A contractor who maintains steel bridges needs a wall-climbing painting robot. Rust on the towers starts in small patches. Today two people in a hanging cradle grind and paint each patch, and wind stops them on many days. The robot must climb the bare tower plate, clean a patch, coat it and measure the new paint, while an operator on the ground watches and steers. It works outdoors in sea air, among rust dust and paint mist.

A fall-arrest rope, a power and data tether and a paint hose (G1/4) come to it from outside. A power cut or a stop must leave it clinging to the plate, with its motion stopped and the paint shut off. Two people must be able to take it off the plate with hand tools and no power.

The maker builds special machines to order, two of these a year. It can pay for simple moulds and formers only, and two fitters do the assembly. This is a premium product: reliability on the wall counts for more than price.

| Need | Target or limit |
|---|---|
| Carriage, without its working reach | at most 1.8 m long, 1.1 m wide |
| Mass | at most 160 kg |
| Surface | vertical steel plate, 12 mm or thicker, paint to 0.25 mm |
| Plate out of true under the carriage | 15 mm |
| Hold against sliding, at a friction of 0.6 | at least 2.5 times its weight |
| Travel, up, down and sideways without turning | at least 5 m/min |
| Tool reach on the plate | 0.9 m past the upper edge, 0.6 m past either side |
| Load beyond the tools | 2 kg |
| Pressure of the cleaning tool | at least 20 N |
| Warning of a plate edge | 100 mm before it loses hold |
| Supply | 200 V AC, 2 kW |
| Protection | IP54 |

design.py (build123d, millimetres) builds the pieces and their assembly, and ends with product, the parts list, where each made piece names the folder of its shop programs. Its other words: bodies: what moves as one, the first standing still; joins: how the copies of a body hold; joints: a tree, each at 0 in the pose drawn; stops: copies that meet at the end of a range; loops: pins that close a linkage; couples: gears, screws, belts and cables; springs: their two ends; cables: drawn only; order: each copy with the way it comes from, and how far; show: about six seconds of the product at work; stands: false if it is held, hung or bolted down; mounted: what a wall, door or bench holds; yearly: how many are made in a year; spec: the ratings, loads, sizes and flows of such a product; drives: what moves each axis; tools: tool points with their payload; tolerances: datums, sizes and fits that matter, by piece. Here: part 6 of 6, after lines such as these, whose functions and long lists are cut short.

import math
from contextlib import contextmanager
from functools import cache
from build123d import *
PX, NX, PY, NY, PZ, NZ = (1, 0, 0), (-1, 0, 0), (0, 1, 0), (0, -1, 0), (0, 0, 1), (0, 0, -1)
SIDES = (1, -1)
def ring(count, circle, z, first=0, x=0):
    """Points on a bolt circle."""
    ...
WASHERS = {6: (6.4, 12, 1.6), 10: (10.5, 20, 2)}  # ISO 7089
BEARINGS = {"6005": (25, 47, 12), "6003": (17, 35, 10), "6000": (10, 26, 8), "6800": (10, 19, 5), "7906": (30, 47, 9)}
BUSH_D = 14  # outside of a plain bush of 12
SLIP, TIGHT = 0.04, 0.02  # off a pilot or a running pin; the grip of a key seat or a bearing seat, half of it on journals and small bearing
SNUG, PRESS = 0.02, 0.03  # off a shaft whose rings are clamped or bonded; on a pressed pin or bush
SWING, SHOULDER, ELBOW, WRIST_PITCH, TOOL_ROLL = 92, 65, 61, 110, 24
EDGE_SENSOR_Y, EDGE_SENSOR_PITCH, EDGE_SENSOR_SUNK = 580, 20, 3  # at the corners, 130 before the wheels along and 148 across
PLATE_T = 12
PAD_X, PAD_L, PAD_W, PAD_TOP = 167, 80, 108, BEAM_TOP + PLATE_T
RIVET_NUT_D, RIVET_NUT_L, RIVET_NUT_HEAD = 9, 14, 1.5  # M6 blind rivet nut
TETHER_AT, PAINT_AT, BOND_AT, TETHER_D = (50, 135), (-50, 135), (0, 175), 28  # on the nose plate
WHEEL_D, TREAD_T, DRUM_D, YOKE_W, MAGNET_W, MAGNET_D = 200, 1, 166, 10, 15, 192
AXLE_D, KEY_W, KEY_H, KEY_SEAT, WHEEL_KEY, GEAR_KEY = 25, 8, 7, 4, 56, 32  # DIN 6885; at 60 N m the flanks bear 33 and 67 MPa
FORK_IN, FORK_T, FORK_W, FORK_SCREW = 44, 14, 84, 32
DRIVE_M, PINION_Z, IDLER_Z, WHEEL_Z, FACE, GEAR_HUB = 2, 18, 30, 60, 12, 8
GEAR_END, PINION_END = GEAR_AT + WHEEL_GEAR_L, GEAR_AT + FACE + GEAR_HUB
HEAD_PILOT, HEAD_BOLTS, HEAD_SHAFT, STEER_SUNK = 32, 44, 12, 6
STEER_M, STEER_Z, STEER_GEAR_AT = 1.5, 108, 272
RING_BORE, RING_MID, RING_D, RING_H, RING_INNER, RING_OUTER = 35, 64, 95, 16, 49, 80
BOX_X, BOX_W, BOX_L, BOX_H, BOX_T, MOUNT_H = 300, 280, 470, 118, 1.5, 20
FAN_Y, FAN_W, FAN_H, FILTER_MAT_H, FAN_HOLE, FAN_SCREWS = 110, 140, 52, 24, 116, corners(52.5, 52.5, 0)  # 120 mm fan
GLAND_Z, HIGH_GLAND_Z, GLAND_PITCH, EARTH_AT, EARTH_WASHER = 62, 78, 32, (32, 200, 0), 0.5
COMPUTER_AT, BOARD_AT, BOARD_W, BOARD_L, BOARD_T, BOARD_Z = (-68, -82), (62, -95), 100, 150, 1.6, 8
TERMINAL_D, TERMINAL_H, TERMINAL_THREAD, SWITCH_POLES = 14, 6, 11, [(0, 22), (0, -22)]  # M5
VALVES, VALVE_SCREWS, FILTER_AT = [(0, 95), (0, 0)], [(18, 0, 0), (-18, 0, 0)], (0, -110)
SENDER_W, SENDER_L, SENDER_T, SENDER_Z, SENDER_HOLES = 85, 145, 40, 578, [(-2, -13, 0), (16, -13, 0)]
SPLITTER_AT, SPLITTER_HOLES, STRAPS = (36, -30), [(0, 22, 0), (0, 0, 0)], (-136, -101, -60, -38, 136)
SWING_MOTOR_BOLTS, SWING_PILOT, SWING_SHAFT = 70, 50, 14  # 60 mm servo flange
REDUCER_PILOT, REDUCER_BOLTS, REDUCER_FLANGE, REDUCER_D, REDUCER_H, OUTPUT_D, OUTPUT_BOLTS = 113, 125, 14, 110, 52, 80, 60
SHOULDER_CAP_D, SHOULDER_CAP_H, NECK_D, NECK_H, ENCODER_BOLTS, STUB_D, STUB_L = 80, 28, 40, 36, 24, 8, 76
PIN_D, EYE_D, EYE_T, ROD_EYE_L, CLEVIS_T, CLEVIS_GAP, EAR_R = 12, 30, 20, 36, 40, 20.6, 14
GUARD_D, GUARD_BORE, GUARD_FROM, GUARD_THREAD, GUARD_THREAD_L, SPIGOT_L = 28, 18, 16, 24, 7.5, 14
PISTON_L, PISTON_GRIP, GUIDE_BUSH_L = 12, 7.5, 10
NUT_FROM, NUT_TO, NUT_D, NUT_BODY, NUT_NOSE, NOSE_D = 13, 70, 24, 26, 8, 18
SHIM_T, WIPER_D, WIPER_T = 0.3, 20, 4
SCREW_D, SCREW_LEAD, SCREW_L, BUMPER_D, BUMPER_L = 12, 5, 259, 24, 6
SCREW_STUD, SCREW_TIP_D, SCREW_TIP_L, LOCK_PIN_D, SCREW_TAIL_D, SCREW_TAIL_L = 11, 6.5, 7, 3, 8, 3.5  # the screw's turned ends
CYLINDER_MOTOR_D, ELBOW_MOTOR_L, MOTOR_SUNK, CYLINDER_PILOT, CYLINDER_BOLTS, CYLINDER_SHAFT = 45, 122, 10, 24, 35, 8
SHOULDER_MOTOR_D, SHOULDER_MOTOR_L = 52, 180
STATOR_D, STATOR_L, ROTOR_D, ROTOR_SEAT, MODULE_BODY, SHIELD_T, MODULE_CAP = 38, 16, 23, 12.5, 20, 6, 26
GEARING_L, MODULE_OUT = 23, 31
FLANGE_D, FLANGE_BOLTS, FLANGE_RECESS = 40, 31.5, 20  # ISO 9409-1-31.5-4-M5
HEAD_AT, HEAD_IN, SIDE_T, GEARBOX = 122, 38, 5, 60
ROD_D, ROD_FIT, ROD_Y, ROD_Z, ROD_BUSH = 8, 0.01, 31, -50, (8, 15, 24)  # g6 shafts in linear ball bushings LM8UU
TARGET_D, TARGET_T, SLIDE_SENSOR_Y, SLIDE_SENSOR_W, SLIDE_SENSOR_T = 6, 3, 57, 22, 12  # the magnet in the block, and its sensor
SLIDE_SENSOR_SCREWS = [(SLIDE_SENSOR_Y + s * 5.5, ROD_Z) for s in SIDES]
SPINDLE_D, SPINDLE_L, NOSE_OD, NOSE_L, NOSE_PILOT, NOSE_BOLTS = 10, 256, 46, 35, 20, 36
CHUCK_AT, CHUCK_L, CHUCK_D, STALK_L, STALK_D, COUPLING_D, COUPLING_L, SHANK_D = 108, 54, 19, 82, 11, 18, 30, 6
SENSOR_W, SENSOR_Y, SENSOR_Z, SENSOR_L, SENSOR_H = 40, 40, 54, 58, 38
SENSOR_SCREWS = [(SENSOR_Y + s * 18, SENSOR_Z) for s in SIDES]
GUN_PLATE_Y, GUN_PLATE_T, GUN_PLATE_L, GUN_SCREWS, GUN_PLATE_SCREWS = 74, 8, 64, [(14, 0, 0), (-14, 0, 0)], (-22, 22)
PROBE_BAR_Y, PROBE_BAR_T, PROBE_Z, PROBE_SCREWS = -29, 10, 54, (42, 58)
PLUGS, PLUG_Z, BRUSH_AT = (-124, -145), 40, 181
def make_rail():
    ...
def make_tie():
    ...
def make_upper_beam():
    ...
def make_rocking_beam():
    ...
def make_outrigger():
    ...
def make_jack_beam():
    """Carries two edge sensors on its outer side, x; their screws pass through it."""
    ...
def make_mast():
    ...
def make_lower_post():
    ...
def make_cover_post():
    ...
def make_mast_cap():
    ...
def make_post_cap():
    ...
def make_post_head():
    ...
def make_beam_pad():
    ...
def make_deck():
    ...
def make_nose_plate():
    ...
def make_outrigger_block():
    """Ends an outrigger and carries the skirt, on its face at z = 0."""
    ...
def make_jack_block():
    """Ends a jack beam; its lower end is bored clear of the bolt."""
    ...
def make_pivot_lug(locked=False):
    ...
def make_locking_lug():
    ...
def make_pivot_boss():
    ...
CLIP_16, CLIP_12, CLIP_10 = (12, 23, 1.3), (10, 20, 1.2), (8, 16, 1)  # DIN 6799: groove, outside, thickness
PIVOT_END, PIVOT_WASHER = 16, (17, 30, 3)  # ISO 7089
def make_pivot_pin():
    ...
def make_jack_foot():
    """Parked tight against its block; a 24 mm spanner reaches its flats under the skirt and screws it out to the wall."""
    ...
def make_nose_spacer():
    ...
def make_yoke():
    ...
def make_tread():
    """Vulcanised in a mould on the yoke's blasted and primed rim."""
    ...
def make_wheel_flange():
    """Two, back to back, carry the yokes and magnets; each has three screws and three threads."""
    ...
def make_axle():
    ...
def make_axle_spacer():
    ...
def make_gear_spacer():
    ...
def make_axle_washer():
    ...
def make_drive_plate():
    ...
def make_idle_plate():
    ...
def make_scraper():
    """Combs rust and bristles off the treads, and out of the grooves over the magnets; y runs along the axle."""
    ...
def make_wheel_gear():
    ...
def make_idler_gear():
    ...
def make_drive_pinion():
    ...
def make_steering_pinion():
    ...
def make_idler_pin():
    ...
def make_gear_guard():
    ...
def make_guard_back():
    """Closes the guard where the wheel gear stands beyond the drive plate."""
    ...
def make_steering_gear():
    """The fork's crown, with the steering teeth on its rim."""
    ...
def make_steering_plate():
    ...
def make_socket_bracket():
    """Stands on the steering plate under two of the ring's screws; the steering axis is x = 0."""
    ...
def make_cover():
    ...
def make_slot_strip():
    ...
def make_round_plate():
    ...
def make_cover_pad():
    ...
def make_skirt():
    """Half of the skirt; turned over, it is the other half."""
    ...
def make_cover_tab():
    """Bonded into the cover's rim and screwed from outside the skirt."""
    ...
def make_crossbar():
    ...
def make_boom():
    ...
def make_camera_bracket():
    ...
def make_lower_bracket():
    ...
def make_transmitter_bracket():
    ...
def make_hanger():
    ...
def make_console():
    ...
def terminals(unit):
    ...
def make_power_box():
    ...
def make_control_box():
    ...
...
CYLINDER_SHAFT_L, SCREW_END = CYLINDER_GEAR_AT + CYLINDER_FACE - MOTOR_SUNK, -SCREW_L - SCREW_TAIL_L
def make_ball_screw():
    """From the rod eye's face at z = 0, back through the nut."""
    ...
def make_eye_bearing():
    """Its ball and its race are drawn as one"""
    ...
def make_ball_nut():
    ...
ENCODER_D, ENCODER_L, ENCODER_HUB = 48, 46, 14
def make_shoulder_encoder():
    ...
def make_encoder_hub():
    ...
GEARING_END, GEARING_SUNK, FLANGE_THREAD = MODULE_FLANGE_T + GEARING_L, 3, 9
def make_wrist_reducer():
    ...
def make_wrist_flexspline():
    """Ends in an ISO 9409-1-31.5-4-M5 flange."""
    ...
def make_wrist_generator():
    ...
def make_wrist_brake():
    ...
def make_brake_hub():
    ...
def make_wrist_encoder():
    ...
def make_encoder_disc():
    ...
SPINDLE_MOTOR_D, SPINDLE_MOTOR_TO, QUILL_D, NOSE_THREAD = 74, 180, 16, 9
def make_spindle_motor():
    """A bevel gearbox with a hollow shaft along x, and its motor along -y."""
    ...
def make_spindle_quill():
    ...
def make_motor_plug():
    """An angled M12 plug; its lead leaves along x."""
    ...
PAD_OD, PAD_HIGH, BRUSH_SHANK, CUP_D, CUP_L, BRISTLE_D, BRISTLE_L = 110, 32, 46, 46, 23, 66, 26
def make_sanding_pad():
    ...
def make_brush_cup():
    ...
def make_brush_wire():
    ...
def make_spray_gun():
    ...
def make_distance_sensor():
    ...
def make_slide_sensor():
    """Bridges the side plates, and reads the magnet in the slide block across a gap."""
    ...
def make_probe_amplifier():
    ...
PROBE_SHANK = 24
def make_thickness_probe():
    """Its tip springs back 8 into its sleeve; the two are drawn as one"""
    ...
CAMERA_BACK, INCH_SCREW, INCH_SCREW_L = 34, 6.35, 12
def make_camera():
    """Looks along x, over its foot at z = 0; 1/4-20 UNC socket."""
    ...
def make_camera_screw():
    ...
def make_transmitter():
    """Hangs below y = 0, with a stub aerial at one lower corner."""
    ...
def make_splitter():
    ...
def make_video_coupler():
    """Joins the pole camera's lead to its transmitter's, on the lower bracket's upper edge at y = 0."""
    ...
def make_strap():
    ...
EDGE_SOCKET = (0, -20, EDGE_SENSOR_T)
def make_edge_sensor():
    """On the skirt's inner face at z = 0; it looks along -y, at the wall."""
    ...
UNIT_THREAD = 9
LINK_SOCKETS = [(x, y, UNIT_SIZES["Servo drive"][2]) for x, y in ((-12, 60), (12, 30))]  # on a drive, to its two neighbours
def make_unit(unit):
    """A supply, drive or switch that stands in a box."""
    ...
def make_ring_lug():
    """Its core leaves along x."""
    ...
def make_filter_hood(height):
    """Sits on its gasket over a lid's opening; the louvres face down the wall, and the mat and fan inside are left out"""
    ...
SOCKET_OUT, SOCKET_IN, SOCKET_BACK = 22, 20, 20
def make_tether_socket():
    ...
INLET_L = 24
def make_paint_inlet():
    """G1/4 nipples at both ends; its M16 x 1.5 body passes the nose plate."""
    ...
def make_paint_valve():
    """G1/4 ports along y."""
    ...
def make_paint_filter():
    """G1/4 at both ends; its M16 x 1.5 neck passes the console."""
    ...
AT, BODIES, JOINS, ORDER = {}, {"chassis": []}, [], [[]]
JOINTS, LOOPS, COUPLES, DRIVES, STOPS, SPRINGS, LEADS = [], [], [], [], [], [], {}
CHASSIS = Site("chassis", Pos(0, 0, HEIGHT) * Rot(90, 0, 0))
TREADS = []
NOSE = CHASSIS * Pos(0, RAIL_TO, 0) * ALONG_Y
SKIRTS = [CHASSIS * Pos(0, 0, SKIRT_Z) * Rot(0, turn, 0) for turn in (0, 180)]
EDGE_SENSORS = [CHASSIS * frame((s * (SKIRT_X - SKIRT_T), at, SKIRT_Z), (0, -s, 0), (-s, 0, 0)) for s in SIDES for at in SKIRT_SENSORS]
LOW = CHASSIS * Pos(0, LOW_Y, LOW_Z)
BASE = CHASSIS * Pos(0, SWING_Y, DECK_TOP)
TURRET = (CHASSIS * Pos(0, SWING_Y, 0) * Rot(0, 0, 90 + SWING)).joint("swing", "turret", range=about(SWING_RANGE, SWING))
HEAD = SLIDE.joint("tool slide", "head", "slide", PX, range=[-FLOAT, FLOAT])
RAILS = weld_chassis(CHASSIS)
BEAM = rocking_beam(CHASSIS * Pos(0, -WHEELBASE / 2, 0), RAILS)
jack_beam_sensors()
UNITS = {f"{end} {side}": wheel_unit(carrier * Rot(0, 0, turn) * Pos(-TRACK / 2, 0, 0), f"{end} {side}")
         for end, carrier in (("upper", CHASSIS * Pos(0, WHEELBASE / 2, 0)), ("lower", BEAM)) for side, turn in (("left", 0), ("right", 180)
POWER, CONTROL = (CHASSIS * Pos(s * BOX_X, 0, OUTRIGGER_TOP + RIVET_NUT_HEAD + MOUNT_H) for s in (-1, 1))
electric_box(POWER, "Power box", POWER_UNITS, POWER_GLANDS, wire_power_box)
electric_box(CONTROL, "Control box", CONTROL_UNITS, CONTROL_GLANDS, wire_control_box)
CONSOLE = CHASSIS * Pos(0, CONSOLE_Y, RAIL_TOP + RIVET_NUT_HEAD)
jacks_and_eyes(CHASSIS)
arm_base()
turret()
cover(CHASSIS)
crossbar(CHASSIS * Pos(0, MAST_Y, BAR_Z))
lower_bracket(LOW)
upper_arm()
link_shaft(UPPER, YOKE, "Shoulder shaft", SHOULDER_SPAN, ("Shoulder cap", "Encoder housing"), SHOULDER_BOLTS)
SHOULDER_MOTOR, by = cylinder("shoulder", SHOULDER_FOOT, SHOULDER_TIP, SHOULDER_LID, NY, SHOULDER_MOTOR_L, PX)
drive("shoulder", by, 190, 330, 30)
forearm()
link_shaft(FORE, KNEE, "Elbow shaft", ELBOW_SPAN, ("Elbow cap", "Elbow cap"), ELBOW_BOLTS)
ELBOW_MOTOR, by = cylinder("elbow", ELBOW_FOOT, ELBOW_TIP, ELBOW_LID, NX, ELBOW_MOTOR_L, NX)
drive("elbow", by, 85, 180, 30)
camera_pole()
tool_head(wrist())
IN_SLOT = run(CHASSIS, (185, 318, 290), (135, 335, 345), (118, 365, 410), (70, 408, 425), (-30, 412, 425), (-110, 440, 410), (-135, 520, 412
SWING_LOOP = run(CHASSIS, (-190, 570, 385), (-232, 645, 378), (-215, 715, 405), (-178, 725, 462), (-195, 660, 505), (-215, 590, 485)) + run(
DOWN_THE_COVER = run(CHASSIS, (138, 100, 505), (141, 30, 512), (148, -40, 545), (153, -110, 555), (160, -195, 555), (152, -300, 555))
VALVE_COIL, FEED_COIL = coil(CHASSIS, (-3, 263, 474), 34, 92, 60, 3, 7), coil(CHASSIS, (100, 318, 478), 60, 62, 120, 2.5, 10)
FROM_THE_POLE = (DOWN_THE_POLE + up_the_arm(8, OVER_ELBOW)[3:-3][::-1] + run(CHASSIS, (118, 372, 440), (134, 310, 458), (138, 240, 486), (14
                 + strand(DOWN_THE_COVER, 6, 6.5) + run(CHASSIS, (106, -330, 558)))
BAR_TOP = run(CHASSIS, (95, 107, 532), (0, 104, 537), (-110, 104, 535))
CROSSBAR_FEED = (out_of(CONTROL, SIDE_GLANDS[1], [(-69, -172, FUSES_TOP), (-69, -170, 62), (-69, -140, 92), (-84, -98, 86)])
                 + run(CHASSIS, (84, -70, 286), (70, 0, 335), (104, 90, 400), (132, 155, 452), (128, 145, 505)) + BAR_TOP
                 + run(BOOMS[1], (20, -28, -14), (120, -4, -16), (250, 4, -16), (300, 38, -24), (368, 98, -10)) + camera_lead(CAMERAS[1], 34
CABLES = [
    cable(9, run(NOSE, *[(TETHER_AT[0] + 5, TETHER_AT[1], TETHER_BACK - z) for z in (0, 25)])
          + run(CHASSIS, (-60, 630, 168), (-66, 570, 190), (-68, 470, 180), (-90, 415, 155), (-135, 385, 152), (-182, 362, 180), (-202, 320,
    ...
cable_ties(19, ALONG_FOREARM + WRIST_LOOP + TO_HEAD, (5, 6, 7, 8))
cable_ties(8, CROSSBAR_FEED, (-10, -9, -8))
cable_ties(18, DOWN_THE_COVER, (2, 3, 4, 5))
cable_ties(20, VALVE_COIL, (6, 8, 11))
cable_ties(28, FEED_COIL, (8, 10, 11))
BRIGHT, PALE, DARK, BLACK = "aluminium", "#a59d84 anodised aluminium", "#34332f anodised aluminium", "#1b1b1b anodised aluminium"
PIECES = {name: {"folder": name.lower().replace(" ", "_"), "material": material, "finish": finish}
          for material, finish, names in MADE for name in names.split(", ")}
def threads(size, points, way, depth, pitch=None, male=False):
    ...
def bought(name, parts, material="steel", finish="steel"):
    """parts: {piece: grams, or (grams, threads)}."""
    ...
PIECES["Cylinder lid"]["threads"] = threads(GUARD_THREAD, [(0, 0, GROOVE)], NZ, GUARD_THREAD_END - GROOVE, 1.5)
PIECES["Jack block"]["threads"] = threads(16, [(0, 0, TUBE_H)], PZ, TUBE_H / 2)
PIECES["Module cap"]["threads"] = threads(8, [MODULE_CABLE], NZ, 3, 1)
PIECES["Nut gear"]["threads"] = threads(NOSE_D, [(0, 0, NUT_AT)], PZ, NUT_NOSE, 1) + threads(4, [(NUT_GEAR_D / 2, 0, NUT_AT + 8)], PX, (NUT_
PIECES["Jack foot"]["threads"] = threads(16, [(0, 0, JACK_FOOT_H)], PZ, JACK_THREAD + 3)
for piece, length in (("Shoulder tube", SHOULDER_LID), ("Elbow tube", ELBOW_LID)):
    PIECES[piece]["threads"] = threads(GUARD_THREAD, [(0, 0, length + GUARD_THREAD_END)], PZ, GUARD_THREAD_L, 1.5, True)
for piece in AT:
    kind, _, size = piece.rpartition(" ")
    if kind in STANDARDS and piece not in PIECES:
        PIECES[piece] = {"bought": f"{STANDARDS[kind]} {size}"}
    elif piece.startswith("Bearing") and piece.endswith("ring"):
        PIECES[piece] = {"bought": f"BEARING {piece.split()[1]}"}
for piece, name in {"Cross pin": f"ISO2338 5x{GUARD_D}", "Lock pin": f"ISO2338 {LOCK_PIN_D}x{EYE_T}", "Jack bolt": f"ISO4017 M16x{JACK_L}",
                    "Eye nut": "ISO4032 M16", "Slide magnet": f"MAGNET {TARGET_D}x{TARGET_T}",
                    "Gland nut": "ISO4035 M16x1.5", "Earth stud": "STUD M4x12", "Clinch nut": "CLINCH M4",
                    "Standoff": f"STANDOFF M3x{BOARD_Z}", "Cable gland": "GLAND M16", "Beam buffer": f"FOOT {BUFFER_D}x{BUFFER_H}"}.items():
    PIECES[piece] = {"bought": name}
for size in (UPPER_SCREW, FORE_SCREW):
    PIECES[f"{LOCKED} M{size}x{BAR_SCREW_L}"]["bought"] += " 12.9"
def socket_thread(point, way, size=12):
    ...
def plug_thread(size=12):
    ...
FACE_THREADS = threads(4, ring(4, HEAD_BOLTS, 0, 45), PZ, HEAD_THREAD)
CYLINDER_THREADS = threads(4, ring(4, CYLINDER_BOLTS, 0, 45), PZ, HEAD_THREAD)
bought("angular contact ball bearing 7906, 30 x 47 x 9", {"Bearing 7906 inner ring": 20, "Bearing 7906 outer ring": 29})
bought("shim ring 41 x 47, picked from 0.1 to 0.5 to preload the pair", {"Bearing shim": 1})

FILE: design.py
bought("blind rivet nut M6, flat head, for walls to 3", {"Rivet nut": (4, threads(6, [(0, 0, -RIVET_NUT_L)], NZ, RIVET_NUT_THREAD))}, finish="zinc steel")
bought("polyurethane sealant", {"Corner sealant": 6}, "rubber", "grey rubber")

bought("sealed four-point slewing ring 35 x 95 x 16", {"Slewing ring inner": 230, "Slewing ring outer": (430, threads(5, ring(6, RING_OUTER, RING_H + 1), PZ, RING_H))})
bought("bronze flanged bush 20 x 23 x 21.5", {"Pivot bush": 21}, "bronze", "bronze")
bought("bronze bush 12 x 14 x 12", {"Idler bush": 4}, "bronze", "bronze")
bought("spherical plain bearing GE 12 C, PTFE-lined, 12 x 22 x 10", {"Eye bearing": 17})
bought("self-lubricating polymer bush 12 x 14 x 10", {"Guide bush": 0.6}, "acetal (POM)", "grey plastic")
bought("linear ball bushing LM8UU, sealed, 8 x 15 x 24", {"Ball bushing": 14})
bought(f"parallel key DIN 6885 A 8 x 7 x {WHEEL_KEY}", {"Wheel key": 24})
bought(f"parallel key DIN 6885 A 8 x 7 x {GEAR_KEY}", {"Gear key": 13})
bought("oiled felt wiper ring 12 x 20 x 4", {"Screw wiper": 0.4}, "felt", "grey felt")
bought("parallel key DIN 6885 A 3 x 3 x 20", {"Spindle key": 1.4})
bought("neodymium ring magnet N42 192 x 166 x 15, nickel plated", {"Magnet ring": 820}, "neodymium", "nickel")
bought("eye bolt DIN 580 M16", {"Rope eye": (290, threads(16, [(0, 0, 0)], PZ, EYE_SHANK, male=True))}, finish="zinc steel")
bought(f"rubber bobbin mount 25 x 20, M6 x {MOUNT_STUD}", {"Rubber mount": (28, threads(6, [(0, 0, 0)], PZ, MOUNT_STUD, male=True) + threads(6, [(0, 0, MOUNT_H)], PZ, 10))},
       finish="black rubber")
bought("servo gearmotor 48 V 100 W, 23 N m after its planetary head of 90:1, brake 31 N m there, encoder, torsion-proof lead in a sealed gland",
       {"Drive motor": (1300, FACE_THREADS), "Drive motor shaft": 50}, finish="black paint")
bought("servo gearmotor 48 V 50 W, 9.5 N m after its right-angle head of 100:1, 900 N radial at 30, brake 35 N m there, battery-free multi-turn absolute encoder",
       {"Steering motor": (1200, FACE_THREADS + socket_thread(STEER_SOCKET, PX)), "Steering motor shaft": 50}, finish="black paint")
bought("servo motor 48 V 600 W 1.9 N m, brake 2 N m, multi-turn absolute encoder", {"Swing motor": (2040, socket_thread(SWING_SOCKET, NY, 23)), "Swing motor shaft": 60}, finish="black paint")
bought("strain wave reducer size 32, 160:1, with crossed roller bearing and lip seal",
       {"Swing reducer": 1800, "Swing flexspline": (1100, threads(8, ring(8, OUTPUT_BOLTS, REDUCER_H, 22.5), PZ, OUTPUT_THREAD)), "Swing wave generator": 300},
       finish="blackened steel")
bought("servo gearmotor 48 V 200 W, to 5000 rpm, 3.4 N m after its planetary head of 6:1, brake 2.4 N m there, multi-turn absolute encoder",
       {"Shoulder motor": (1550, CYLINDER_THREADS + socket_thread((0, 0, -SHOULDER_MOTOR_L), NZ)), "Shoulder motor shaft": 17}, finish="black paint")
bought("servo gearmotor 48 V 100 W, to 5000 rpm, 1.7 N m after its planetary head of 6:1, brake 2.4 N m there, multi-turn absolute encoder",
       {"Elbow motor": (720, CYLINDER_THREADS + socket_thread((0, 0, -ELBOW_MOTOR_L), NZ)), "Elbow motor shaft": 17}, finish="black paint")
bought("stainless ball screw 12 x 5 with threaded nut and end wipers",
       {"Ball screw": (200, threads(8, [(0, 0, SCREW_STUD)], PZ, SCREW_STUD, male=True) + threads(4, [(0, 0, SCREW_END)], NZ, 12)),
        "Ball nut": (70, threads(NOSE_D, [(0, 0, NUT_AT)], PZ, NUT_NOSE, 1, True))})
bought("absolute hollow-shaft encoder 24 V, 17 bit",
       {"Shoulder encoder": (130, threads(3, ring(3, ENCODER_BOLTS, 0), NZ, 7) + socket_thread((0, 0, ENCODER_L), PZ)), "Shoulder encoder hub": 15}, "aluminium", "#4a4740 paint")
bought("frameless servo motor 48 V 45 W, 38 x 16", {"Wrist stator": 65, "Wrist rotor": 30})
bought("strain wave reducer size 17, 100:1, with crossed roller bearing and lip seal",
       {"Wrist reducer": 240, "Wrist flexspline": (130, threads(5, ring(4, FLANGE_BOLTS, MODULE_OUT, 45), PZ, FLANGE_THREAD)), "Wrist wave generator": 40},
       finish="blackened steel")
bought("spring-applied brake 24 V 0.2 N m", {"Wrist brake": 45, "Brake hub": 6})
bought("battery-free multi-turn absolute encoder 5 V, 14 bit and 4096 turns", {"Wrist encoder": 8, "Encoder disc": 3}, "aluminium", "black plastic")
NOSE_THREADS = [t for s in SIDES for t in threads(3, [(s * HEAD_IN, y, z) for y, z, _ in ring(4, NOSE_BOLTS, 0, 45)], (s, 0, 0), NOSE_THREAD)]
bought("brushless motor 48 V 200 W with encoder and hollow-shaft bevel gearbox 1:1", {"Spindle motor": (1650, NOSE_THREADS), "Spindle quill": 190}, "steel", "black paint")
bought("angled M12 plug, keyed, 12 A", {"Motor plug": (20, plug_thread())}, "PA6", "#e2dccb plastic")
bought("low angled M12 plug, keyed, 12 A and signals, IP67", {"Lead plug": (12, plug_thread())}, "PA6", "black plastic")
bought("straight M12 plug, keyed, 12 A and signals, IP67", {"Straight plug M12": (14, plug_thread())}, "PA6", "black plastic")
bought("straight M23 plug, keyed, 30 A and signals, IP67", {"Straight plug M23": (75, plug_thread(23))}, "PA6", "black plastic")
bought("M12 panel socket, keyed, on an M8 x 1 stud, IP67",
       {"Module socket": (8, threads(8, [(0, 0, 0)], PZ, 3, 1, True) + socket_thread((0, 0, MODULE_SOCKET_H), PZ))}, "brass", "nickel")
bought("M12 bulkhead socket, keyed, 12 A and signals, IP67, M16 x 1.5",
       {"Lead socket": (20, threads(16, [(0, 0, 0)], PZ, LEAD_SOCKET_THREAD, 1.5, True) + socket_thread((0, 0, LEAD_SOCKET_H), PZ))}, "brass", "nickel")
bought("video coupler, RCA, with adhesive pad", {"Video coupler": 6}, "PVC", "#e0b030 plastic")
bought("video plug, RCA", {"Video plug": 5}, "PVC", "#e0b030 plastic")
PIECES["Spindle motor"]["threads"] += threads(12, [(0, y, PLUG_Z) for y in PLUGS], PZ, 8, 1)
bought("sanding pad 110, M8", {"Sanding pad": (130, threads(8, [(0, 0, 0)], NZ, 12))}, "PA6", "#8f7a55 plastic")
bought("wire cup brush 66, shank 6", {"Brush cup": 70}, finish="#c9c2a8 paint")
bought("wire cup brush 66, shank 6", {"Brush wire": 60}, finish="#3d2e1a paint")
bought("automatic airless spray gun, 24 V needle, G1/4", {"Spray gun": (330, threads(5, GUN_SCREWS, NZ, 10))}, "aluminium", "aluminium")
bought("laser distance sensor 24 V, 4 to 20 mA", {"Distance sensor": (110, threads(4, [(x, y, SENSOR_W / 2) for x, y in SENSOR_SCREWS], PZ, SENSOR_W))}, "ABS", "#4a1810 plastic")
bought("magnetic position sensor 24 V, 4 to 20 mA over 32 mm, IP67",
       {"Slide sensor": (35, [t for s in SIDES for t in threads(4, [(x, y, s * HEAD_IN) for x, y in SLIDE_SENSOR_SCREWS], (0, 0, s), UNIT_THREAD)])}, "ABS", "black plastic")
bought("amplifier for a paint thickness probe, 24 V, 4 to 20 mA, M12 x 1", {"Probe amplifier": (60, threads(12, [(0, 0, 0)], PZ, PROBE_BAR_T, 1, True))}, "aluminium", PALE)
bought("paint thickness probe ISO 2178 with sprung tip, M12 x 1", {"Thickness probe": (30, threads(12, [(0, 0, 0)], PZ, PROBE_SHANK, 1, True))}, "stainless steel", "stainless steel")
bought("bullet camera 24 V, IP66", {"Camera": (140, threads(INCH_SCREW, [(0, 0, 0)], NZ, 9, 1.27))}, "aluminium", "black paint")
bought("camera thumb screw 1/4-20", {"Camera screw": (12, threads(INCH_SCREW, [(0, 0, 0)], PZ, INCH_SCREW_L, 1.27, True))}, finish="black paint")
bought("video transmitter 24 V 3 W", {"Transmitter": (300, threads(4, SENDER_HOLES, NZ, SENDER_T))}, "ABS", "black plastic")
bought("power splitter 24 V 3 A", {"Power splitter": (70, threads(4, SPLITTER_HOLES, NZ, 10))}, "ABS", "black plastic")
bought("hook-and-loop strap 16", {"Strap": 4}, "fabric", "black fabric")
bought(f"clamping knob M5 x {KNOB_STUD}", {"Clamping knob": (30, threads(5, [(0, 0, 0)], PZ, KNOB_STUD, male=True))}, "PA6", "black plastic")
bought("infrared edge sensor 24 V 0.7 W", {"Edge sensor": (45, threads(4, [(s * EDGE_SENSOR_PITCH / 2, 0, 0) for s in SIDES], NZ, 10) + socket_thread(EDGE_SOCKET, PZ))}, "ABS", "black plastic")
bought("filter fan 24 V 5 W, 43 m3/h, IP54, with gasket", {"Filter fan": (450, threads(4, FAN_SCREWS, NZ, UNIT_THREAD))}, "ABS", "grey plastic")
bought("exit filter, IP54, with gasket", {"Exit filter": (120, threads(4, FAN_SCREWS, NZ, UNIT_THREAD))}, "ABS", "grey plastic")
bought("tether socket, keyed, 3 poles 250 V 16 A and 12 screened signal poles, IP67, with sealed back shell and two cord grips",
       {"Tether socket": (110, threads(TETHER_D, [(0, 0, 0)], PZ, SOCKET_IN, 1.5, True))}, "aluminium", "black paint")
bought("PTFE grommet bush 2.8 x 4 x 8", {"Lead bush": 0.1}, "PTFE", "white plastic")
bought("toothed lock washer DIN 6797 A 4.3", {"Earth washer": 0.2})
bought("lock nut M28 x 1.5", {"Socket nut": (15, threads(TETHER_D, [(0, 0, 0)], NZ, 6, 1.5))}, "brass", "nickel")
bought("solenoid paint valve 24 V 8 W, G1/4", {"Paint valve": (420, threads(4, VALVE_SCREWS, NZ, UNIT_THREAD))}, "stainless steel", "black paint")
bought("bulkhead hose coupling G1/4, M16 x 1.5", {"Paint inlet": (65, threads(16, [(0, 0, 0)], PZ, INLET_L, 1.5, True))}, "stainless steel", "stainless steel")
bought("bulkhead paint filter 100 mesh, M16 x 1.5", {"Paint filter": (210, threads(16, [(0, 0, 0)], PZ, 14, 1.5, True))}, "stainless steel", "stainless steel")
for piece, name, grams in (("Servo drive", "four-axis servo drive 48 V, 15 A and 45 A peak an axis, with 24 V logic input, a brake output for each axis "
                                           "and two-channel safe torque off, and with dynamic-brake relays, 1 W, that close without power and put resistors across the motors", 620),
                           ("Computer", "fanless computer 24 V 25 W with inertial unit", 700),
                           ("Main supply", "power supply 200 V AC to 48 V 42 A", 1950), ("Logic supply", "power supply 200 V AC to 24 V 8.8 A", 480),
                           ("Mains filter", "mains filter 250 V 16 A with fuse and terminals", 220),
                           ("Contactor", "contactor 48 V DC 50 A with mirror contact, coil 24 V", 380),
                           ("Precharge resistor", "wirewound resistor 47 ohm 50 W in an aluminium case", 30),
                           ("Main fuse", "bolt-down fuse 58 V 50 A in its holder", 60), ("Fuse block", "fuse block 32 V with fuses of 7.5, 3, 2, 2 and 1 A", 70),
                           ("Brake chopper", "brake chopper with resistor, on at 54 V, 200 W", 450)):
    bought(name, {piece: (grams, threads(5, terminals(piece), PZ, TERMINAL_THREAD))}, "aluminium", "grey paint")
PIECES["Servo drive"]["threads"] += [thread for socket in LINK_SOCKETS for thread in socket_thread(socket, PZ)]
bought("insulated ring lug DIN 46234 5-10, for 10 mm2", {"Ring lug": 3}, "copper", "nickel")

if __name__ == "__main__":
    assembly = Compound(children=[
        *[at * make_rail() for at in AT["Rail"]],  # Rail
        *[at * make_tie() for at in AT["Tie"]],  # Tie
        *[at * make_upper_beam() for at in AT["Upper beam"]],  # Upper beam
        *[at * make_deck() for at in AT["Deck"]],  # Deck
        *[at * make_nose_plate() for at in AT["Nose plate"]],  # Nose plate
        *[at * make_outrigger() for at in AT["Outrigger"]],  # Outrigger
        *[at * make_jack_beam() for at in AT["Jack beam"]],  # Jack beam
        *[at * make_outrigger_block() for at in AT["Outrigger block"]],  # Outrigger block
        *[at * make_jack_block() for at in AT["Jack block"]],  # Jack block
        *[at * make_mast() for at in AT["Mast"]],  # Mast
        *[at * make_mast_cap() for at in AT["Mast cap"]],  # Mast cap
        *[at * make_cover_post() for at in AT["Cover post"]],  # Cover post
        *[at * make_post_head() for at in AT["Post head"]],  # Post head
        *[at * make_lower_post() for at in AT["Lower post"]],  # Lower post
        *[at * make_post_cap() for at in AT["Post cap"]],  # Post cap
        *[at * make_locking_lug() for at in AT["Locking lug"]],  # Locking lug
        *[at * make_pivot_lug() for at in AT["Pivot lug"]],  # Pivot lug
        *[at * make_beam_pad() for at in AT["Beam pad"]],  # Beam pad
        *[at * make_sleeve(0, 6, 20) for at in AT["Dowel 6x20"]],  # Dowel 6x20
        *[at * make_rivet_nut() for at in AT["Rivet nut"]],  # Rivet nut
        *[at * make_buffer() for at in AT["Beam buffer"]],  # Beam buffer
        *[at * make_rocking_beam() for at in AT["Rocking beam"]],  # Rocking beam
        *[at * make_pivot_boss() for at in AT["Pivot boss"]],  # Pivot boss
        *[at * make_pivot_bush() for at in AT["Pivot bush"]],  # Pivot bush
        *[at * make_pivot_pin() for at in AT["Pivot pin"]],  # Pivot pin
        *[at * make_sleeve(*PIVOT_WASHER) for at in AT["Washer M16"]],  # Washer M16
        *[at * make_clip(*CLIP_16) for at in AT["Clip 12"]],  # Clip 12
        *[at * make_set_screw(6, 12) for at in AT["Set screw M6x12"]],  # Set screw M6x12
        *[at * make_wheel_flange() for at in AT["Wheel flange"]],  # Wheel flange
        *[at * make_yoke() for at in AT["Yoke"]],  # Yoke
        *[at * make_tread() for at in AT["Tread"]],  # Tread
        *[at * make_sleeve(DRUM_D, MAGNET_D, MAGNET_W) for at in AT["Magnet ring"]],  # Magnet ring
        *[at * make_cap_screw(6, 20) for at in AT["Cap screw with thread lock M6x20"]],  # Cap screw with thread lock M6x20
        *[at * make_axle() for at in AT["Axle"]],  # Axle
        *[at * make_key(KEY_W, KEY_H, WHEEL_KEY) for at in AT["Wheel key"]],  # Wheel key
        *[at * make_axle_spacer() for at in AT["Axle spacer"]],  # Axle spacer
        *[at * make_drive_plate() for at in AT["Drive plate"]],  # Drive plate
        *[at * make_outer_ring("6005") for at in AT["Bearing 6005 outer ring"]],  # Bearing 6005 outer ring
        *[at * make_inner_ring("6005") for at in AT["Bearing 6005 inner ring"]],  # Bearing 6005 inner ring
        *[at * make_idler_pin() for at in AT["Idler pin"]],  # Idler pin
        *[at * make_drive_motor() for at in AT["Drive motor"]],  # Drive motor
        *[at * make_motor_shaft(HEAD_SHAFT, PINION_END - FORK_IN, 18) for at in AT["Drive motor shaft"]],  # Drive motor shaft
        *[at * make_cap_screw(4, 20) for at in AT["Cap screw M4x20"]],  # Cap screw M4x20
        *[at * make_idle_plate() for at in AT["Idle plate"]],  # Idle plate
        *[at * make_scraper() for at in AT["Scraper"]],  # Scraper
        *[at * make_button_screw(4, 10) for at in AT["Button screw M4x10"]],  # Button screw M4x10
        *[at * make_gear_spacer() for at in AT["Gear spacer"]],  # Gear spacer
        *[at * make_guard_back() for at in AT["Guard back"]],  # Guard back
        *[at * make_key(KEY_W, KEY_H, GEAR_KEY) for at in AT["Gear key"]],  # Gear key
        *[at * make_wheel_gear() for at in AT["Wheel gear"]],  # Wheel gear
        *[at * make_axle_washer() for at in AT["Axle washer"]],  # Axle washer
        *[at * make_cap_screw(8, 20) for at in AT["Cap screw with thread lock M8x20"]],  # Cap screw with thread lock M8x20
        *[at * make_idler_gear() for at in AT["Idler gear"]],  # Idler gear
        *[at * make_sleeve(PIN_D, BUSH_D + PRESS, FACE) for at in AT["Idler bush"]],  # Idler bush
        *[at * make_clip(*CLIP_12) for at in AT["Clip 10"]],  # Clip 10
        *[at * make_drive_pinion() for at in AT["Drive pinion"]],  # Drive pinion
        *[at * make_set_screw(4, 6) for at in AT["Set screw M4x6"]],  # Set screw M4x6
        *[at * make_gear_guard() for at in AT["Gear guard"]],  # Gear guard
        *[at * make_steering_gear() for at in AT["Steering gear"]],  # Steering gear
        *[at * make_cap_screw(6, 25) for at in AT["Cap screw M6x25"]],  # Cap screw M6x25
        *[at * make_slewing_outer() for at in AT["Slewing ring outer"]],  # Slewing ring outer
        *[at * make_slewing_inner() for at in AT["Slewing ring inner"]],  # Slewing ring inner
        *[at * make_cap_screw(5, 20) for at in AT["Cap screw M5x20"]],  # Cap screw M5x20
        *[at * make_steering_plate() for at in AT["Steering plate"]],  # Steering plate
        *[at * make_steering_motor() for at in AT["Steering motor"]],  # Steering motor
        *[at * make_motor_shaft(HEAD_SHAFT, PAD_TOP + PLATE_T - STEER_SUNK - STEER_GEAR_AT, 18) for at in AT["Steering motor shaft"]],  # Steering motor shaft
        *[at * make_cap_screw(4, 16) for at in AT["Cap screw M4x16"]],  # Cap screw M4x16
        *[at * make_steering_pinion() for at in AT["Steering pinion"]],  # Steering pinion
        *[at * make_set_screw(4, 5) for at in AT["Set screw M4x5"]],  # Set screw M4x5
        *[at * make_socket_bracket() for at in AT["Socket bracket"]],  # Socket bracket
        *[at * make_lead_socket() for at in AT["Lead socket"]],  # Lead socket
        *[at * make_cap_screw(8, 25) for at in AT["Cap screw M8x25"]],  # Cap screw M8x25
        *[at * make_lead_plug() for at in AT["Lead plug"]],  # Lead plug
        *[at * make_straight_plug(12) for at in AT["Straight plug M12"]],  # Straight plug M12
        *[at * make_rubber_mount() for at in AT["Rubber mount"]],  # Rubber mount
        *[at * make_power_box() for at in AT["Power box"]],  # Power box
        *[at * make_corner_sealant() for at in AT["Corner sealant"]],  # Corner sealant
        *[at * make_sleeve(0, 4, 12) for at in AT["Earth stud"]],  # Earth stud
        *[at * make_sleeve(4.3, 8, EARTH_WASHER) for at in AT["Earth washer"]],  # Earth washer
        *[at * make_nut(4, *NUTS[4]) for at in AT["Nut M4"]],  # Nut M4
        *[at * make_clinch_nut() for at in AT["Clinch nut"]],  # Clinch nut
        *[at * make_gland() for at in AT["Cable gland"]],  # Cable gland
        *[at * make_nut(16, NUTS[16][0], THIN_NUT) for at in AT["Gland nut"]],  # Gland nut
        *[at * make_unit("Main supply") for at in AT["Main supply"]],  # Main supply
        *[at * make_unit("Logic supply") for at in AT["Logic supply"]],  # Logic supply
        *[at * make_unit("Mains filter") for at in AT["Mains filter"]],  # Mains filter
        *[at * make_unit("Main fuse") for at in AT["Main fuse"]],  # Main fuse
        *[at * make_unit("Brake chopper") for at in AT["Brake chopper"]],  # Brake chopper
        *[at * make_unit("Precharge resistor") for at in AT["Precharge resistor"]],  # Precharge resistor
        *[at * make_unit("Contactor") for at in AT["Contactor"]],  # Contactor
        *[at * make_cap_screw(4, 8) for at in AT["Cap screw M4x8"]],  # Cap screw M4x8
        *[at * make_bus_link() for at in AT["Bus link"]],  # Bus link
        *[at * make_ring_lug() for at in AT["Ring lug"]],  # Ring lug
        *[at * make_cap_screw(6, 10) for at in AT["Cap screw M6x10"]],  # Cap screw M6x10
        *[at * make_box_lid() for at in AT["Box lid"]],  # Box lid
        *[at * make_lid_gasket() for at in AT["Lid gasket"]],  # Lid gasket
        *[at * make_filter_hood(FAN_H) for at in AT["Filter fan"]],  # Filter fan
        *[at * make_filter_hood(FILTER_MAT_H) for at in AT["Exit filter"]],  # Exit filter
        *[at * make_cap_screw(4, 6) for at in AT["Cap screw M4x6"]],  # Cap screw M4x6
        *[at * make_control_box() for at in AT["Control box"]],  # Control box
        *[at * make_sleeve(3, 4.2, BOARD_Z) for at in AT["Standoff"]],  # Standoff
        *[at * make_interface_board() for at in AT["Interface board"]],  # Interface board
        *[at * make_cap_screw(3, 6) for at in AT["Cap screw M3x6"]],  # Cap screw M3x6
        *[at * make_unit("Servo drive") for at in AT["Servo drive"]],  # Servo drive
        *[at * make_unit("Computer") for at in AT["Computer"]],  # Computer
        *[at * make_unit("Fuse block") for at in AT["Fuse block"]],  # Fuse block
        *[at * make_bus_bar() for at in AT["Bus bar"]],  # Bus bar
        *[at * make_console() for at in AT["Console"]],  # Console
        *[at * make_paint_valve() for at in AT["Paint valve"]],  # Paint valve
        *[at * make_paint_filter() for at in AT["Paint filter"]],  # Paint filter
        *[at * make_cap_screw(6, 16) for at in AT["Cap screw M6x16"]],  # Cap screw M6x16
        *[at * make_jack_bolt() for at in AT["Jack bolt"]],  # Jack bolt
        *[at * make_jack_foot() for at in AT["Jack foot"]],  # Jack foot
        *[at * make_rope_eye() for at in AT["Rope eye"]],  # Rope eye
        *[at * make_nut(16, *NUTS[16]) for at in AT["Eye nut"]],  # Eye nut
        *[at * make_tether_socket() for at in AT["Tether socket"]],  # Tether socket
        *[at * make_nut(TETHER_D, 34, 6) for at in AT["Socket nut"]],  # Socket nut
        *[at * make_paint_inlet() for at in AT["Paint inlet"]],  # Paint inlet
        *[at * make_skirt() for at in AT["Skirt"]],  # Skirt
        *[at * make_edge_sensor() for at in AT["Edge sensor"]],  # Edge sensor
        *[at * make_button_screw(6, 12) for at in AT["Button screw M6x12"]],  # Button screw M6x12
        *[at * make_nose_spacer() for at in AT["Nose spacer"]],  # Nose spacer
        *[at * make_button_screw(6, 35) for at in AT["Button screw M6x35"]],  # Button screw M6x35
        *[at * make_arm_base() for at in AT["Arm base"]],  # Arm base
        *[at * make_swing_motor() for at in AT["Swing motor"]],  # Swing motor
        *[at * make_motor_shaft(SWING_SHAFT, SWING_SHAFT_L, 16, SNUG) for at in AT["Swing motor shaft"]],  # Swing motor shaft
        *[at * make_cap_screw(5, 16) for at in AT["Cap screw M5x16"]],  # Cap screw M5x16
        *[at * make_swing_reducer() for at in AT["Swing reducer"]],  # Swing reducer
        *[at * make_swing_flexspline() for at in AT["Swing flexspline"]],  # Swing flexspline
        *[at * make_swing_generator() for at in AT["Swing wave generator"]],  # Swing wave generator
        *[at * make_swing_stop() for at in AT["Swing stop"]],  # Swing stop
        *[at * make_cap_screw(6, 35) for at in AT["Cap screw M6x35"]],  # Cap screw M6x35
        *[at * make_straight_plug(23) for at in AT["Straight plug M23"]],  # Straight plug M23
        *[at * make_turret_plate() for at in AT["Turret plate"]],  # Turret plate
        *[at * make_turret_cheek() for at in AT["Turret cheek"]],  # Turret cheek
        *[at * make_outer_ring("6003") for at in AT["Bearing 6003 outer ring"]],  # Bearing 6003 outer ring
        *[at * make_inner_ring("6003") for at in AT["Bearing 6003 inner ring"]],  # Bearing 6003 inner ring
        *[at * make_bearing_spacer() for at in AT["Bearing spacer"]],  # Bearing spacer
        *[at * make_foot_clevis() for at in AT["Foot clevis"]],  # Foot clevis
        *[at * make_stop_peg() for at in AT["Stop peg"]],  # Stop peg
        *[at * make_peg_buffer() for at in AT["Peg buffer"]],  # Peg buffer
        *[at * make_cover_pad() for at in AT["Cover pad"]],  # Cover pad
        *[at * make_cover() for at in AT["Cover"]],  # Cover
        *[at * make_cover_tab() for at in AT["Cover tab"]],  # Cover tab
        *[at * make_slot_strip() for at in AT["Slot strip"]],  # Slot strip
        *[at * make_button_screw(4, 12) for at in AT["Button screw M4x12"]],  # Button screw M4x12
        *[at * make_nut(4, NUTS[4][0], LOCK_NUT) for at in AT["Lock nut M4"]],  # Lock nut M4
        *[at * make_round_plate() for at in AT["Round plate"]],  # Round plate
        *[at * make_cap_screw(5, 20) for at in AT["Cap screw with nylon patch M5x20"]],  # Cap screw with nylon patch M5x20
        *[at * make_crossbar() for at in AT["Crossbar"]],  # Crossbar
        *[at * make_boom() for at in AT["Boom"]],  # Boom
        *[at * make_button_screw(3, 16) for at in AT["Button screw M3x16"]],  # Button screw M3x16
        *[at * make_button_screw(4, 6) for at in AT["Button screw M4x6"]],  # Button screw M4x6
        *[at * make_camera_bracket() for at in AT["Camera bracket"]],  # Camera bracket
        *[at * make_camera() for at in AT["Camera"]],  # Camera
        *[at * make_camera_screw() for at in AT["Camera screw"]],  # Camera screw
        *[at * make_clamping_knob() for at in AT["Clamping knob"]],  # Clamping knob
        *[at * make_nut(5, *NUTS[5]) for at in AT["Nut M5"]],  # Nut M5
        *[at * make_lower_bracket() for at in AT["Lower bracket"]],  # Lower bracket
        *[at * make_splitter() for at in AT["Power splitter"]],  # Power splitter
        *[at * make_transmitter_bracket() for at in AT["Transmitter bracket"]],  # Transmitter bracket
        *[at * make_transmitter() for at in AT["Transmitter"]],  # Transmitter
        *[at * make_cap_screw(4, 12) for at in AT["Cap screw M4x12"]],  # Cap screw M4x12
        *[at * make_hanger() for at in AT["Hanger"]],  # Hanger
        *[at * make_cap_screw(5, 10) for at in AT["Cap screw M5x10"]],  # Cap screw M5x10
        *[at * make_video_coupler() for at in AT["Video coupler"]],  # Video coupler
        *[at * make_strap() for at in AT["Strap"]],  # Strap

        *[at * make_video_plug() for at in AT["Video plug"]],  # Video plug
        *[at * make_link_plate() for at in AT["Link plate"]],  # Link plate
        *[at * make_upper_bar() for at in AT["Upper bar"]],  # Upper bar
        *[at * make_sleeve(*WASHERS[10]) for at in AT["Washer M10"]],  # Washer M10
        *[at * make_cap_screw(10, 30) for at in AT["Cap screw with thread lock M10x30"]],  # Cap screw with thread lock M10x30
        *[at * make_sleeve(*WASHERS[6]) for at in AT["Washer M6"]],  # Washer M6
        *[at * make_cap_screw(6, 30) for at in AT["Cap screw with thread lock M6x30"]],  # Cap screw with thread lock M6x30
        *[at * make_elbow_lug() for at in AT["Elbow lug"]],  # Elbow lug
        *[at * make_cap_screw(8, 35) for at in AT["Cap screw M8x35"]],  # Cap screw M8x35
        *[at * make_shoulder_lug() for at in AT["Shoulder lug"]],  # Shoulder lug
        *[at * make_root_cheek() for at in AT["Root cheek"]],  # Root cheek
        *[at * make_cap_screw(6, 16) for at in AT["Cap screw with thread lock M6x16"]],  # Cap screw with thread lock M6x16
        *[at * make_notched_cheek() for at in AT["Notched cheek"]],  # Notched cheek
        *[at * make_shoulder_sleeve() for at in AT["Shoulder sleeve"]],  # Shoulder sleeve
        *[at * make_elbow_cheek() for at in AT["Elbow cheek"]],  # Elbow cheek
        *[at * make_shoulder_shaft() for at in AT["Shoulder shaft"]],  # Shoulder shaft
        *[at * make_shaft_washer() for at in AT["Shaft washer"]],  # Shaft washer
        *[at * make_set_screw(6, 8) for at in AT["Set screw M6x8"]],  # Set screw M6x8
        *[at * make_shoulder_cap() for at in AT["Shoulder cap"]],  # Shoulder cap
        *[at * make_encoder_housing() for at in AT["Encoder housing"]],  # Encoder housing
        *[at * make_shoulder_encoder() for at in AT["Shoulder encoder"]],  # Shoulder encoder
        *[at * make_encoder_hub() for at in AT["Shoulder encoder hub"]],  # Shoulder encoder hub
        *[at * make_cap_screw(3, 10) for at in AT["Cap screw M3x10"]],  # Cap screw M3x10
        *[at * make_cylinder_lid() for at in AT["Cylinder lid"]],  # Cylinder lid
        *[at * make_shoulder_motor() for at in AT["Shoulder motor"]],  # Shoulder motor
        *[at * make_motor_shaft(CYLINDER_SHAFT, CYLINDER_SHAFT_L, 10, SLIP) for at in AT["Shoulder motor shaft"]],  # Shoulder motor shaft
        *[at * make_sleeve(0, 4, 20) for at in AT["Dowel 4x20"]],  # Dowel 4x20
        *[at * make_outer_ring("7906") for at in AT["Bearing 7906 outer ring"]],  # Bearing 7906 outer ring
        *[at * make_inner_ring("7906") for at in AT["Bearing 7906 inner ring"]],  # Bearing 7906 inner ring
        *[at * make_motor_gear() for at in AT["Motor gear"]],  # Motor gear
        *[at * make_nut_gear() for at in AT["Nut gear"]],  # Nut gear
        *[at * make_ball_nut() for at in AT["Ball nut"]],  # Ball nut
        *[at * make_ball_screw() for at in AT["Ball screw"]],  # Ball screw
        *[at * make_guide_piston() for at in AT["Guide piston"]],  # Guide piston
        *[at * make_cap_screw(4, 12) for at in AT["Cap screw with thread lock M4x12"]],  # Cap screw with thread lock M4x12
        *[at * make_sleeve(41, BEARINGS["7906"][1] - 0.1, SHIM_T) for at in AT["Bearing shim"]],  # Bearing shim
        *[at * make_cylinder_case() for at in AT["Cylinder case"]],  # Cylinder case
        *[at * make_cap_screw(4, 35) for at in AT["Cap screw M4x35"]],  # Cap screw M4x35
        *[at * make_sleeve(SCREW_D + SLIP, BUSH_D + PRESS, GUIDE_BUSH_L) for at in AT["Guide bush"]],  # Guide bush
        *[at * make_sleeve(SCREW_D, WIPER_D, WIPER_T) for at in AT["Screw wiper"]],  # Screw wiper
        *[at * make_cylinder_bumper() for at in AT["Cylinder bumper"]],  # Cylinder bumper
        *[at * make_rod_eye() for at in AT["Rod eye"]],  # Rod eye
        *[at * make_sleeve(0, LOCK_PIN_D, EYE_T) for at in AT["Lock pin"]],  # Lock pin
        *[at * make_eye_bearing() for at in AT["Eye bearing"]],  # Eye bearing
        *[at * make_shoulder_tube() for at in AT["Shoulder tube"]],  # Shoulder tube
        *[at * make_tube_eye() for at in AT["Tube eye"]],  # Tube eye
        *[at * make_sleeve(0, 5, GUARD_D) for at in AT["Cross pin"]],  # Cross pin
        *[at * make_clevis_pin() for at in AT["Clevis pin"]],  # Clevis pin
        *[at * make_forearm_plate() for at in AT["Forearm plate"]],  # Forearm plate
        *[at * make_forearm_bar() for at in AT["Forearm bar"]],  # Forearm bar
        *[at * make_elbow_lever() for at in AT["Elbow lever"]],  # Elbow lever
        *[at * make_forearm_cheek() for at in AT["Forearm cheek"]],  # Forearm cheek
        *[at * make_cap_screw(6, 20) for at in AT["Cap screw M6x20"]],  # Cap screw M6x20
        *[at * make_elbow_drum() for at in AT["Elbow drum"]],  # Elbow drum
        *[at * make_wrist_plate() for at in AT["Wrist plate"]],  # Wrist plate
        *[at * make_elbow_shaft() for at in AT["Elbow shaft"]],  # Elbow shaft
        *[at * make_elbow_cap() for at in AT["Elbow cap"]],  # Elbow cap
        *[at * make_elbow_motor() for at in AT["Elbow motor"]],  # Elbow motor
        *[at * make_motor_shaft(CYLINDER_SHAFT, CYLINDER_SHAFT_L, 10, SLIP) for at in AT["Elbow motor shaft"]],  # Elbow motor shaft
        *[at * make_elbow_tube() for at in AT["Elbow tube"]],  # Elbow tube
        *[at * make_eye_spacer() for at in AT["Eye spacer"]],  # Eye spacer
        *[at * make_lever_pin() for at in AT["Lever pin"]],  # Lever pin
        *[at * make_pole_socket() for at in AT["Pole socket"]],  # Pole socket
        *[at * make_pole() for at in AT["Pole"]],  # Pole
        *[at * make_pole_grip() for at in AT["Pole grip"]],  # Pole grip
        *[at * make_pole_head() for at in AT["Pole head"]],  # Pole head
        *[at * make_set_screw(6, 6) for at in AT["Set screw M6x6"]],  # Set screw M6x6
        *[at * make_set_screw(6, 10) for at in AT["Set screw M6x10"]],  # Set screw M6x10
        *[at * make_module_housing() for at in AT["Module housing"]],  # Module housing
        *[at * make_sleeve(ROTOR_D + 1, STATOR_D - SLIP, STATOR_L) for at in AT["Wrist stator"]],  # Wrist stator
        *[at * make_rotor_shaft() for at in AT["Rotor shaft"]],  # Rotor shaft
        *[at * make_sleeve(ROTOR_SEAT + SLIP, ROTOR_D, STATOR_L) for at in AT["Wrist rotor"]],  # Wrist rotor
        *[at * make_outer_ring("6800") for at in AT["Bearing 6800 outer ring"]],  # Bearing 6800 outer ring
        *[at * make_inner_ring("6800") for at in AT["Bearing 6800 inner ring"]],  # Bearing 6800 inner ring
        *[at * make_module_shield() for at in AT["Module shield"]],  # Module shield
        *[at * make_sleeve(2.8, 4.06, SHIELD_T + 2) for at in AT["Lead bush"]],  # Lead bush
        *[at * make_wrist_brake() for at in AT["Wrist brake"]],  # Wrist brake
        *[at * make_brake_hub() for at in AT["Brake hub"]],  # Brake hub
        *[at * make_wrist_encoder() for at in AT["Wrist encoder"]],  # Wrist encoder
        *[at * make_encoder_disc() for at in AT["Encoder disc"]],  # Encoder disc
        *[at * make_cap_screw(3, 20) for at in AT["Cap screw M3x20"]],  # Cap screw M3x20
        *[at * make_module_cap() for at in AT["Module cap"]],  # Module cap
        *[at * make_module_socket() for at in AT["Module socket"]],  # Module socket
        *[at * make_cap_screw(3, 40) for at in AT["Cap screw M3x40"]],  # Cap screw M3x40
        *[at * make_wrist_reducer() for at in AT["Wrist reducer"]],  # Wrist reducer
        *[at * make_wrist_flexspline() for at in AT["Wrist flexspline"]],  # Wrist flexspline
        *[at * make_wrist_generator() for at in AT["Wrist wave generator"]],  # Wrist wave generator
        *[at * make_cap_screw(3, 35) for at in AT["Cap screw M3x35"]],  # Cap screw M3x35
        *[at * make_wrist_base() for at in AT["Wrist base"]],  # Wrist base
        *[at * make_cap_screw(5, 12) for at in AT["Cap screw M5x12"]],  # Cap screw M5x12
        *[at * make_wrist_cheek() for at in AT["Wrist cheek"]],  # Wrist cheek
        *[at * make_tool_cheek() for at in AT["Tool cheek"]],  # Tool cheek
        *[at * make_tool_mount() for at in AT["Tool mount"]],  # Tool mount
        *[at * make_slide_block() for at in AT["Slide block"]],  # Slide block
        *[at * make_sleeve(ROD_D + SNUG, ROD_BUSH[1] - SNUG, ROD_BUSH[2]) for at in AT["Ball bushing"]],  # Ball bushing
        *[at * make_sleeve(0, TARGET_D, TARGET_T) for at in AT["Slide magnet"]],  # Slide magnet
        *[at * make_guide_rod() for at in AT["Guide rod"]],  # Guide rod
        *[at * make_float_spring() for at in AT["Float spring"]],  # Float spring
        *[at * make_side_plate() for at in AT["Side plate"]],  # Side plate
        *[at * make_spindle_motor() for at in AT["Spindle motor"]],  # Spindle motor
        *[at * make_spindle_quill() for at in AT["Spindle quill"]],  # Spindle quill
        *[at * make_gun_plate() for at in AT["Gun plate"]],  # Gun plate
        *[at * make_spray_gun() for at in AT["Spray gun"]],  # Spray gun
        *[at * make_nozzle_guard() for at in AT["Nozzle guard"]],  # Nozzle guard
        *[at * make_insert() for at in AT["Insert M4x8"]],  # Insert M4x8
        *[at * make_set_screw(4, 8) for at in AT["Set screw M4x8"]],  # Set screw M4x8
        *[at * make_probe_bar() for at in AT["Probe bar"]],  # Probe bar
        *[at * make_probe_amplifier() for at in AT["Probe amplifier"]],  # Probe amplifier
        *[at * make_probe_holder() for at in AT["Probe holder"]],  # Probe holder
        *[at * make_thickness_probe() for at in AT["Thickness probe"]],  # Thickness probe
        *[at * make_sensor_spacer() for at in AT["Sensor spacer"]],  # Sensor spacer
        *[at * make_distance_sensor() for at in AT["Distance sensor"]],  # Distance sensor
        *[at * make_slide_sensor() for at in AT["Slide sensor"]],  # Slide sensor
        *[at * make_spindle_housing() for at in AT["Spindle housing"]],  # Spindle housing
        *[at * make_cap_screw(3, 25) for at in AT["Cap screw M3x25"]],  # Cap screw M3x25
        *[at * make_spindle() for at in AT["Spindle"]],  # Spindle
        *[at * make_key(*SPINDLE_KEY) for at in AT["Spindle key"]],  # Spindle key
        *[at * make_outer_ring("6000") for at in AT["Bearing 6000 outer ring"]],  # Bearing 6000 outer ring
        *[at * make_inner_ring("6000") for at in AT["Bearing 6000 inner ring"]],  # Bearing 6000 inner ring
        *[at * make_clip(*CLIP_10) for at in AT["Clip 8"]],  # Clip 8
        *[at * make_brush_chuck() for at in AT["Brush chuck"]],  # Brush chuck
        *[at * make_pad_stalk() for at in AT["Pad stalk"]],  # Pad stalk
        *[at * make_brush_cup() for at in AT["Brush cup"]],  # Brush cup
        *[at * make_brush_wire() for at in AT["Brush wire"]],  # Brush wire
        *[at * make_sanding_pad() for at in AT["Sanding pad"]],  # Sanding pad
        *[at * make_motor_plug() for at in AT["Motor plug"]],  # Motor plug
    ])


def each_unit(joint, angle):
    """Left and right wheel units face each other, so their wheels turn opposite ways."""
    return {f"{end} {side} {joint}": angle * (s if joint == "wheel" else 1) for end in ("upper", "lower") for side, s in (("left", 1), ("right", -1))}


product = {
    "name": "Wall-climbing bridge painting robot",
    "yearly": 2,
    "pieces": PIECES,
    "bodies": BODIES,
    "joins": JOINS,
    "joints": JOINTS,
    "stops": STOPS,
    "loops": LOOPS,
    "couples": COUPLES,
    "springs": SPRINGS,
    "drives": DRIVES,
    "tools": [{"on": "Sanding pad-1", "at": HEAD.point((-CHUCK_AT - STALK_L - PAD_HIGH, 0, 0)), "payload_kg": 2}],
    "cables": CABLES,
    "order": ORDER[0],
    "show": [
        {"move": each_unit("wheel", 360), "seconds": 1},
        {"move": each_unit("steering", 90) | {"swing": 0, "shoulder": 0, "elbow": 25, "wrist pitch": -48}, "seconds": 1},
        {"move": {"swing": 0, "shoulder": -33, "elbow": 25, "tool roll": -TOOL_ROLL, "spindle": 720}, "seconds": 1},
        {"move": {"swing": -30, "tool slide": 8, "spindle": 2160}, "seconds": 1, "steady": True},
        {"move": {"swing": -30, "shoulder": -22, "elbow": 30, "wrist pitch": -64, "tool roll": 90 - TOOL_ROLL, "tool slide": 0}, "seconds": 1},
        {"move": {"swing": -130, "wrist roll": 25}, "seconds": 1.5},
    ],
    "tolerances": {"together": [["Cylinder lid", "Cylinder case"], ["Shoulder tube", "Tube eye"], ["Elbow tube", "Tube eye"]]},
    "stands": False,
    "mounted": TREADS,  # nothing is bolted to the wall: the wheels cling to it by their magnets and roll on it
    "spec": {"grams": 140000, "volts": 200, "watts": 2000, "ip": 54},
}
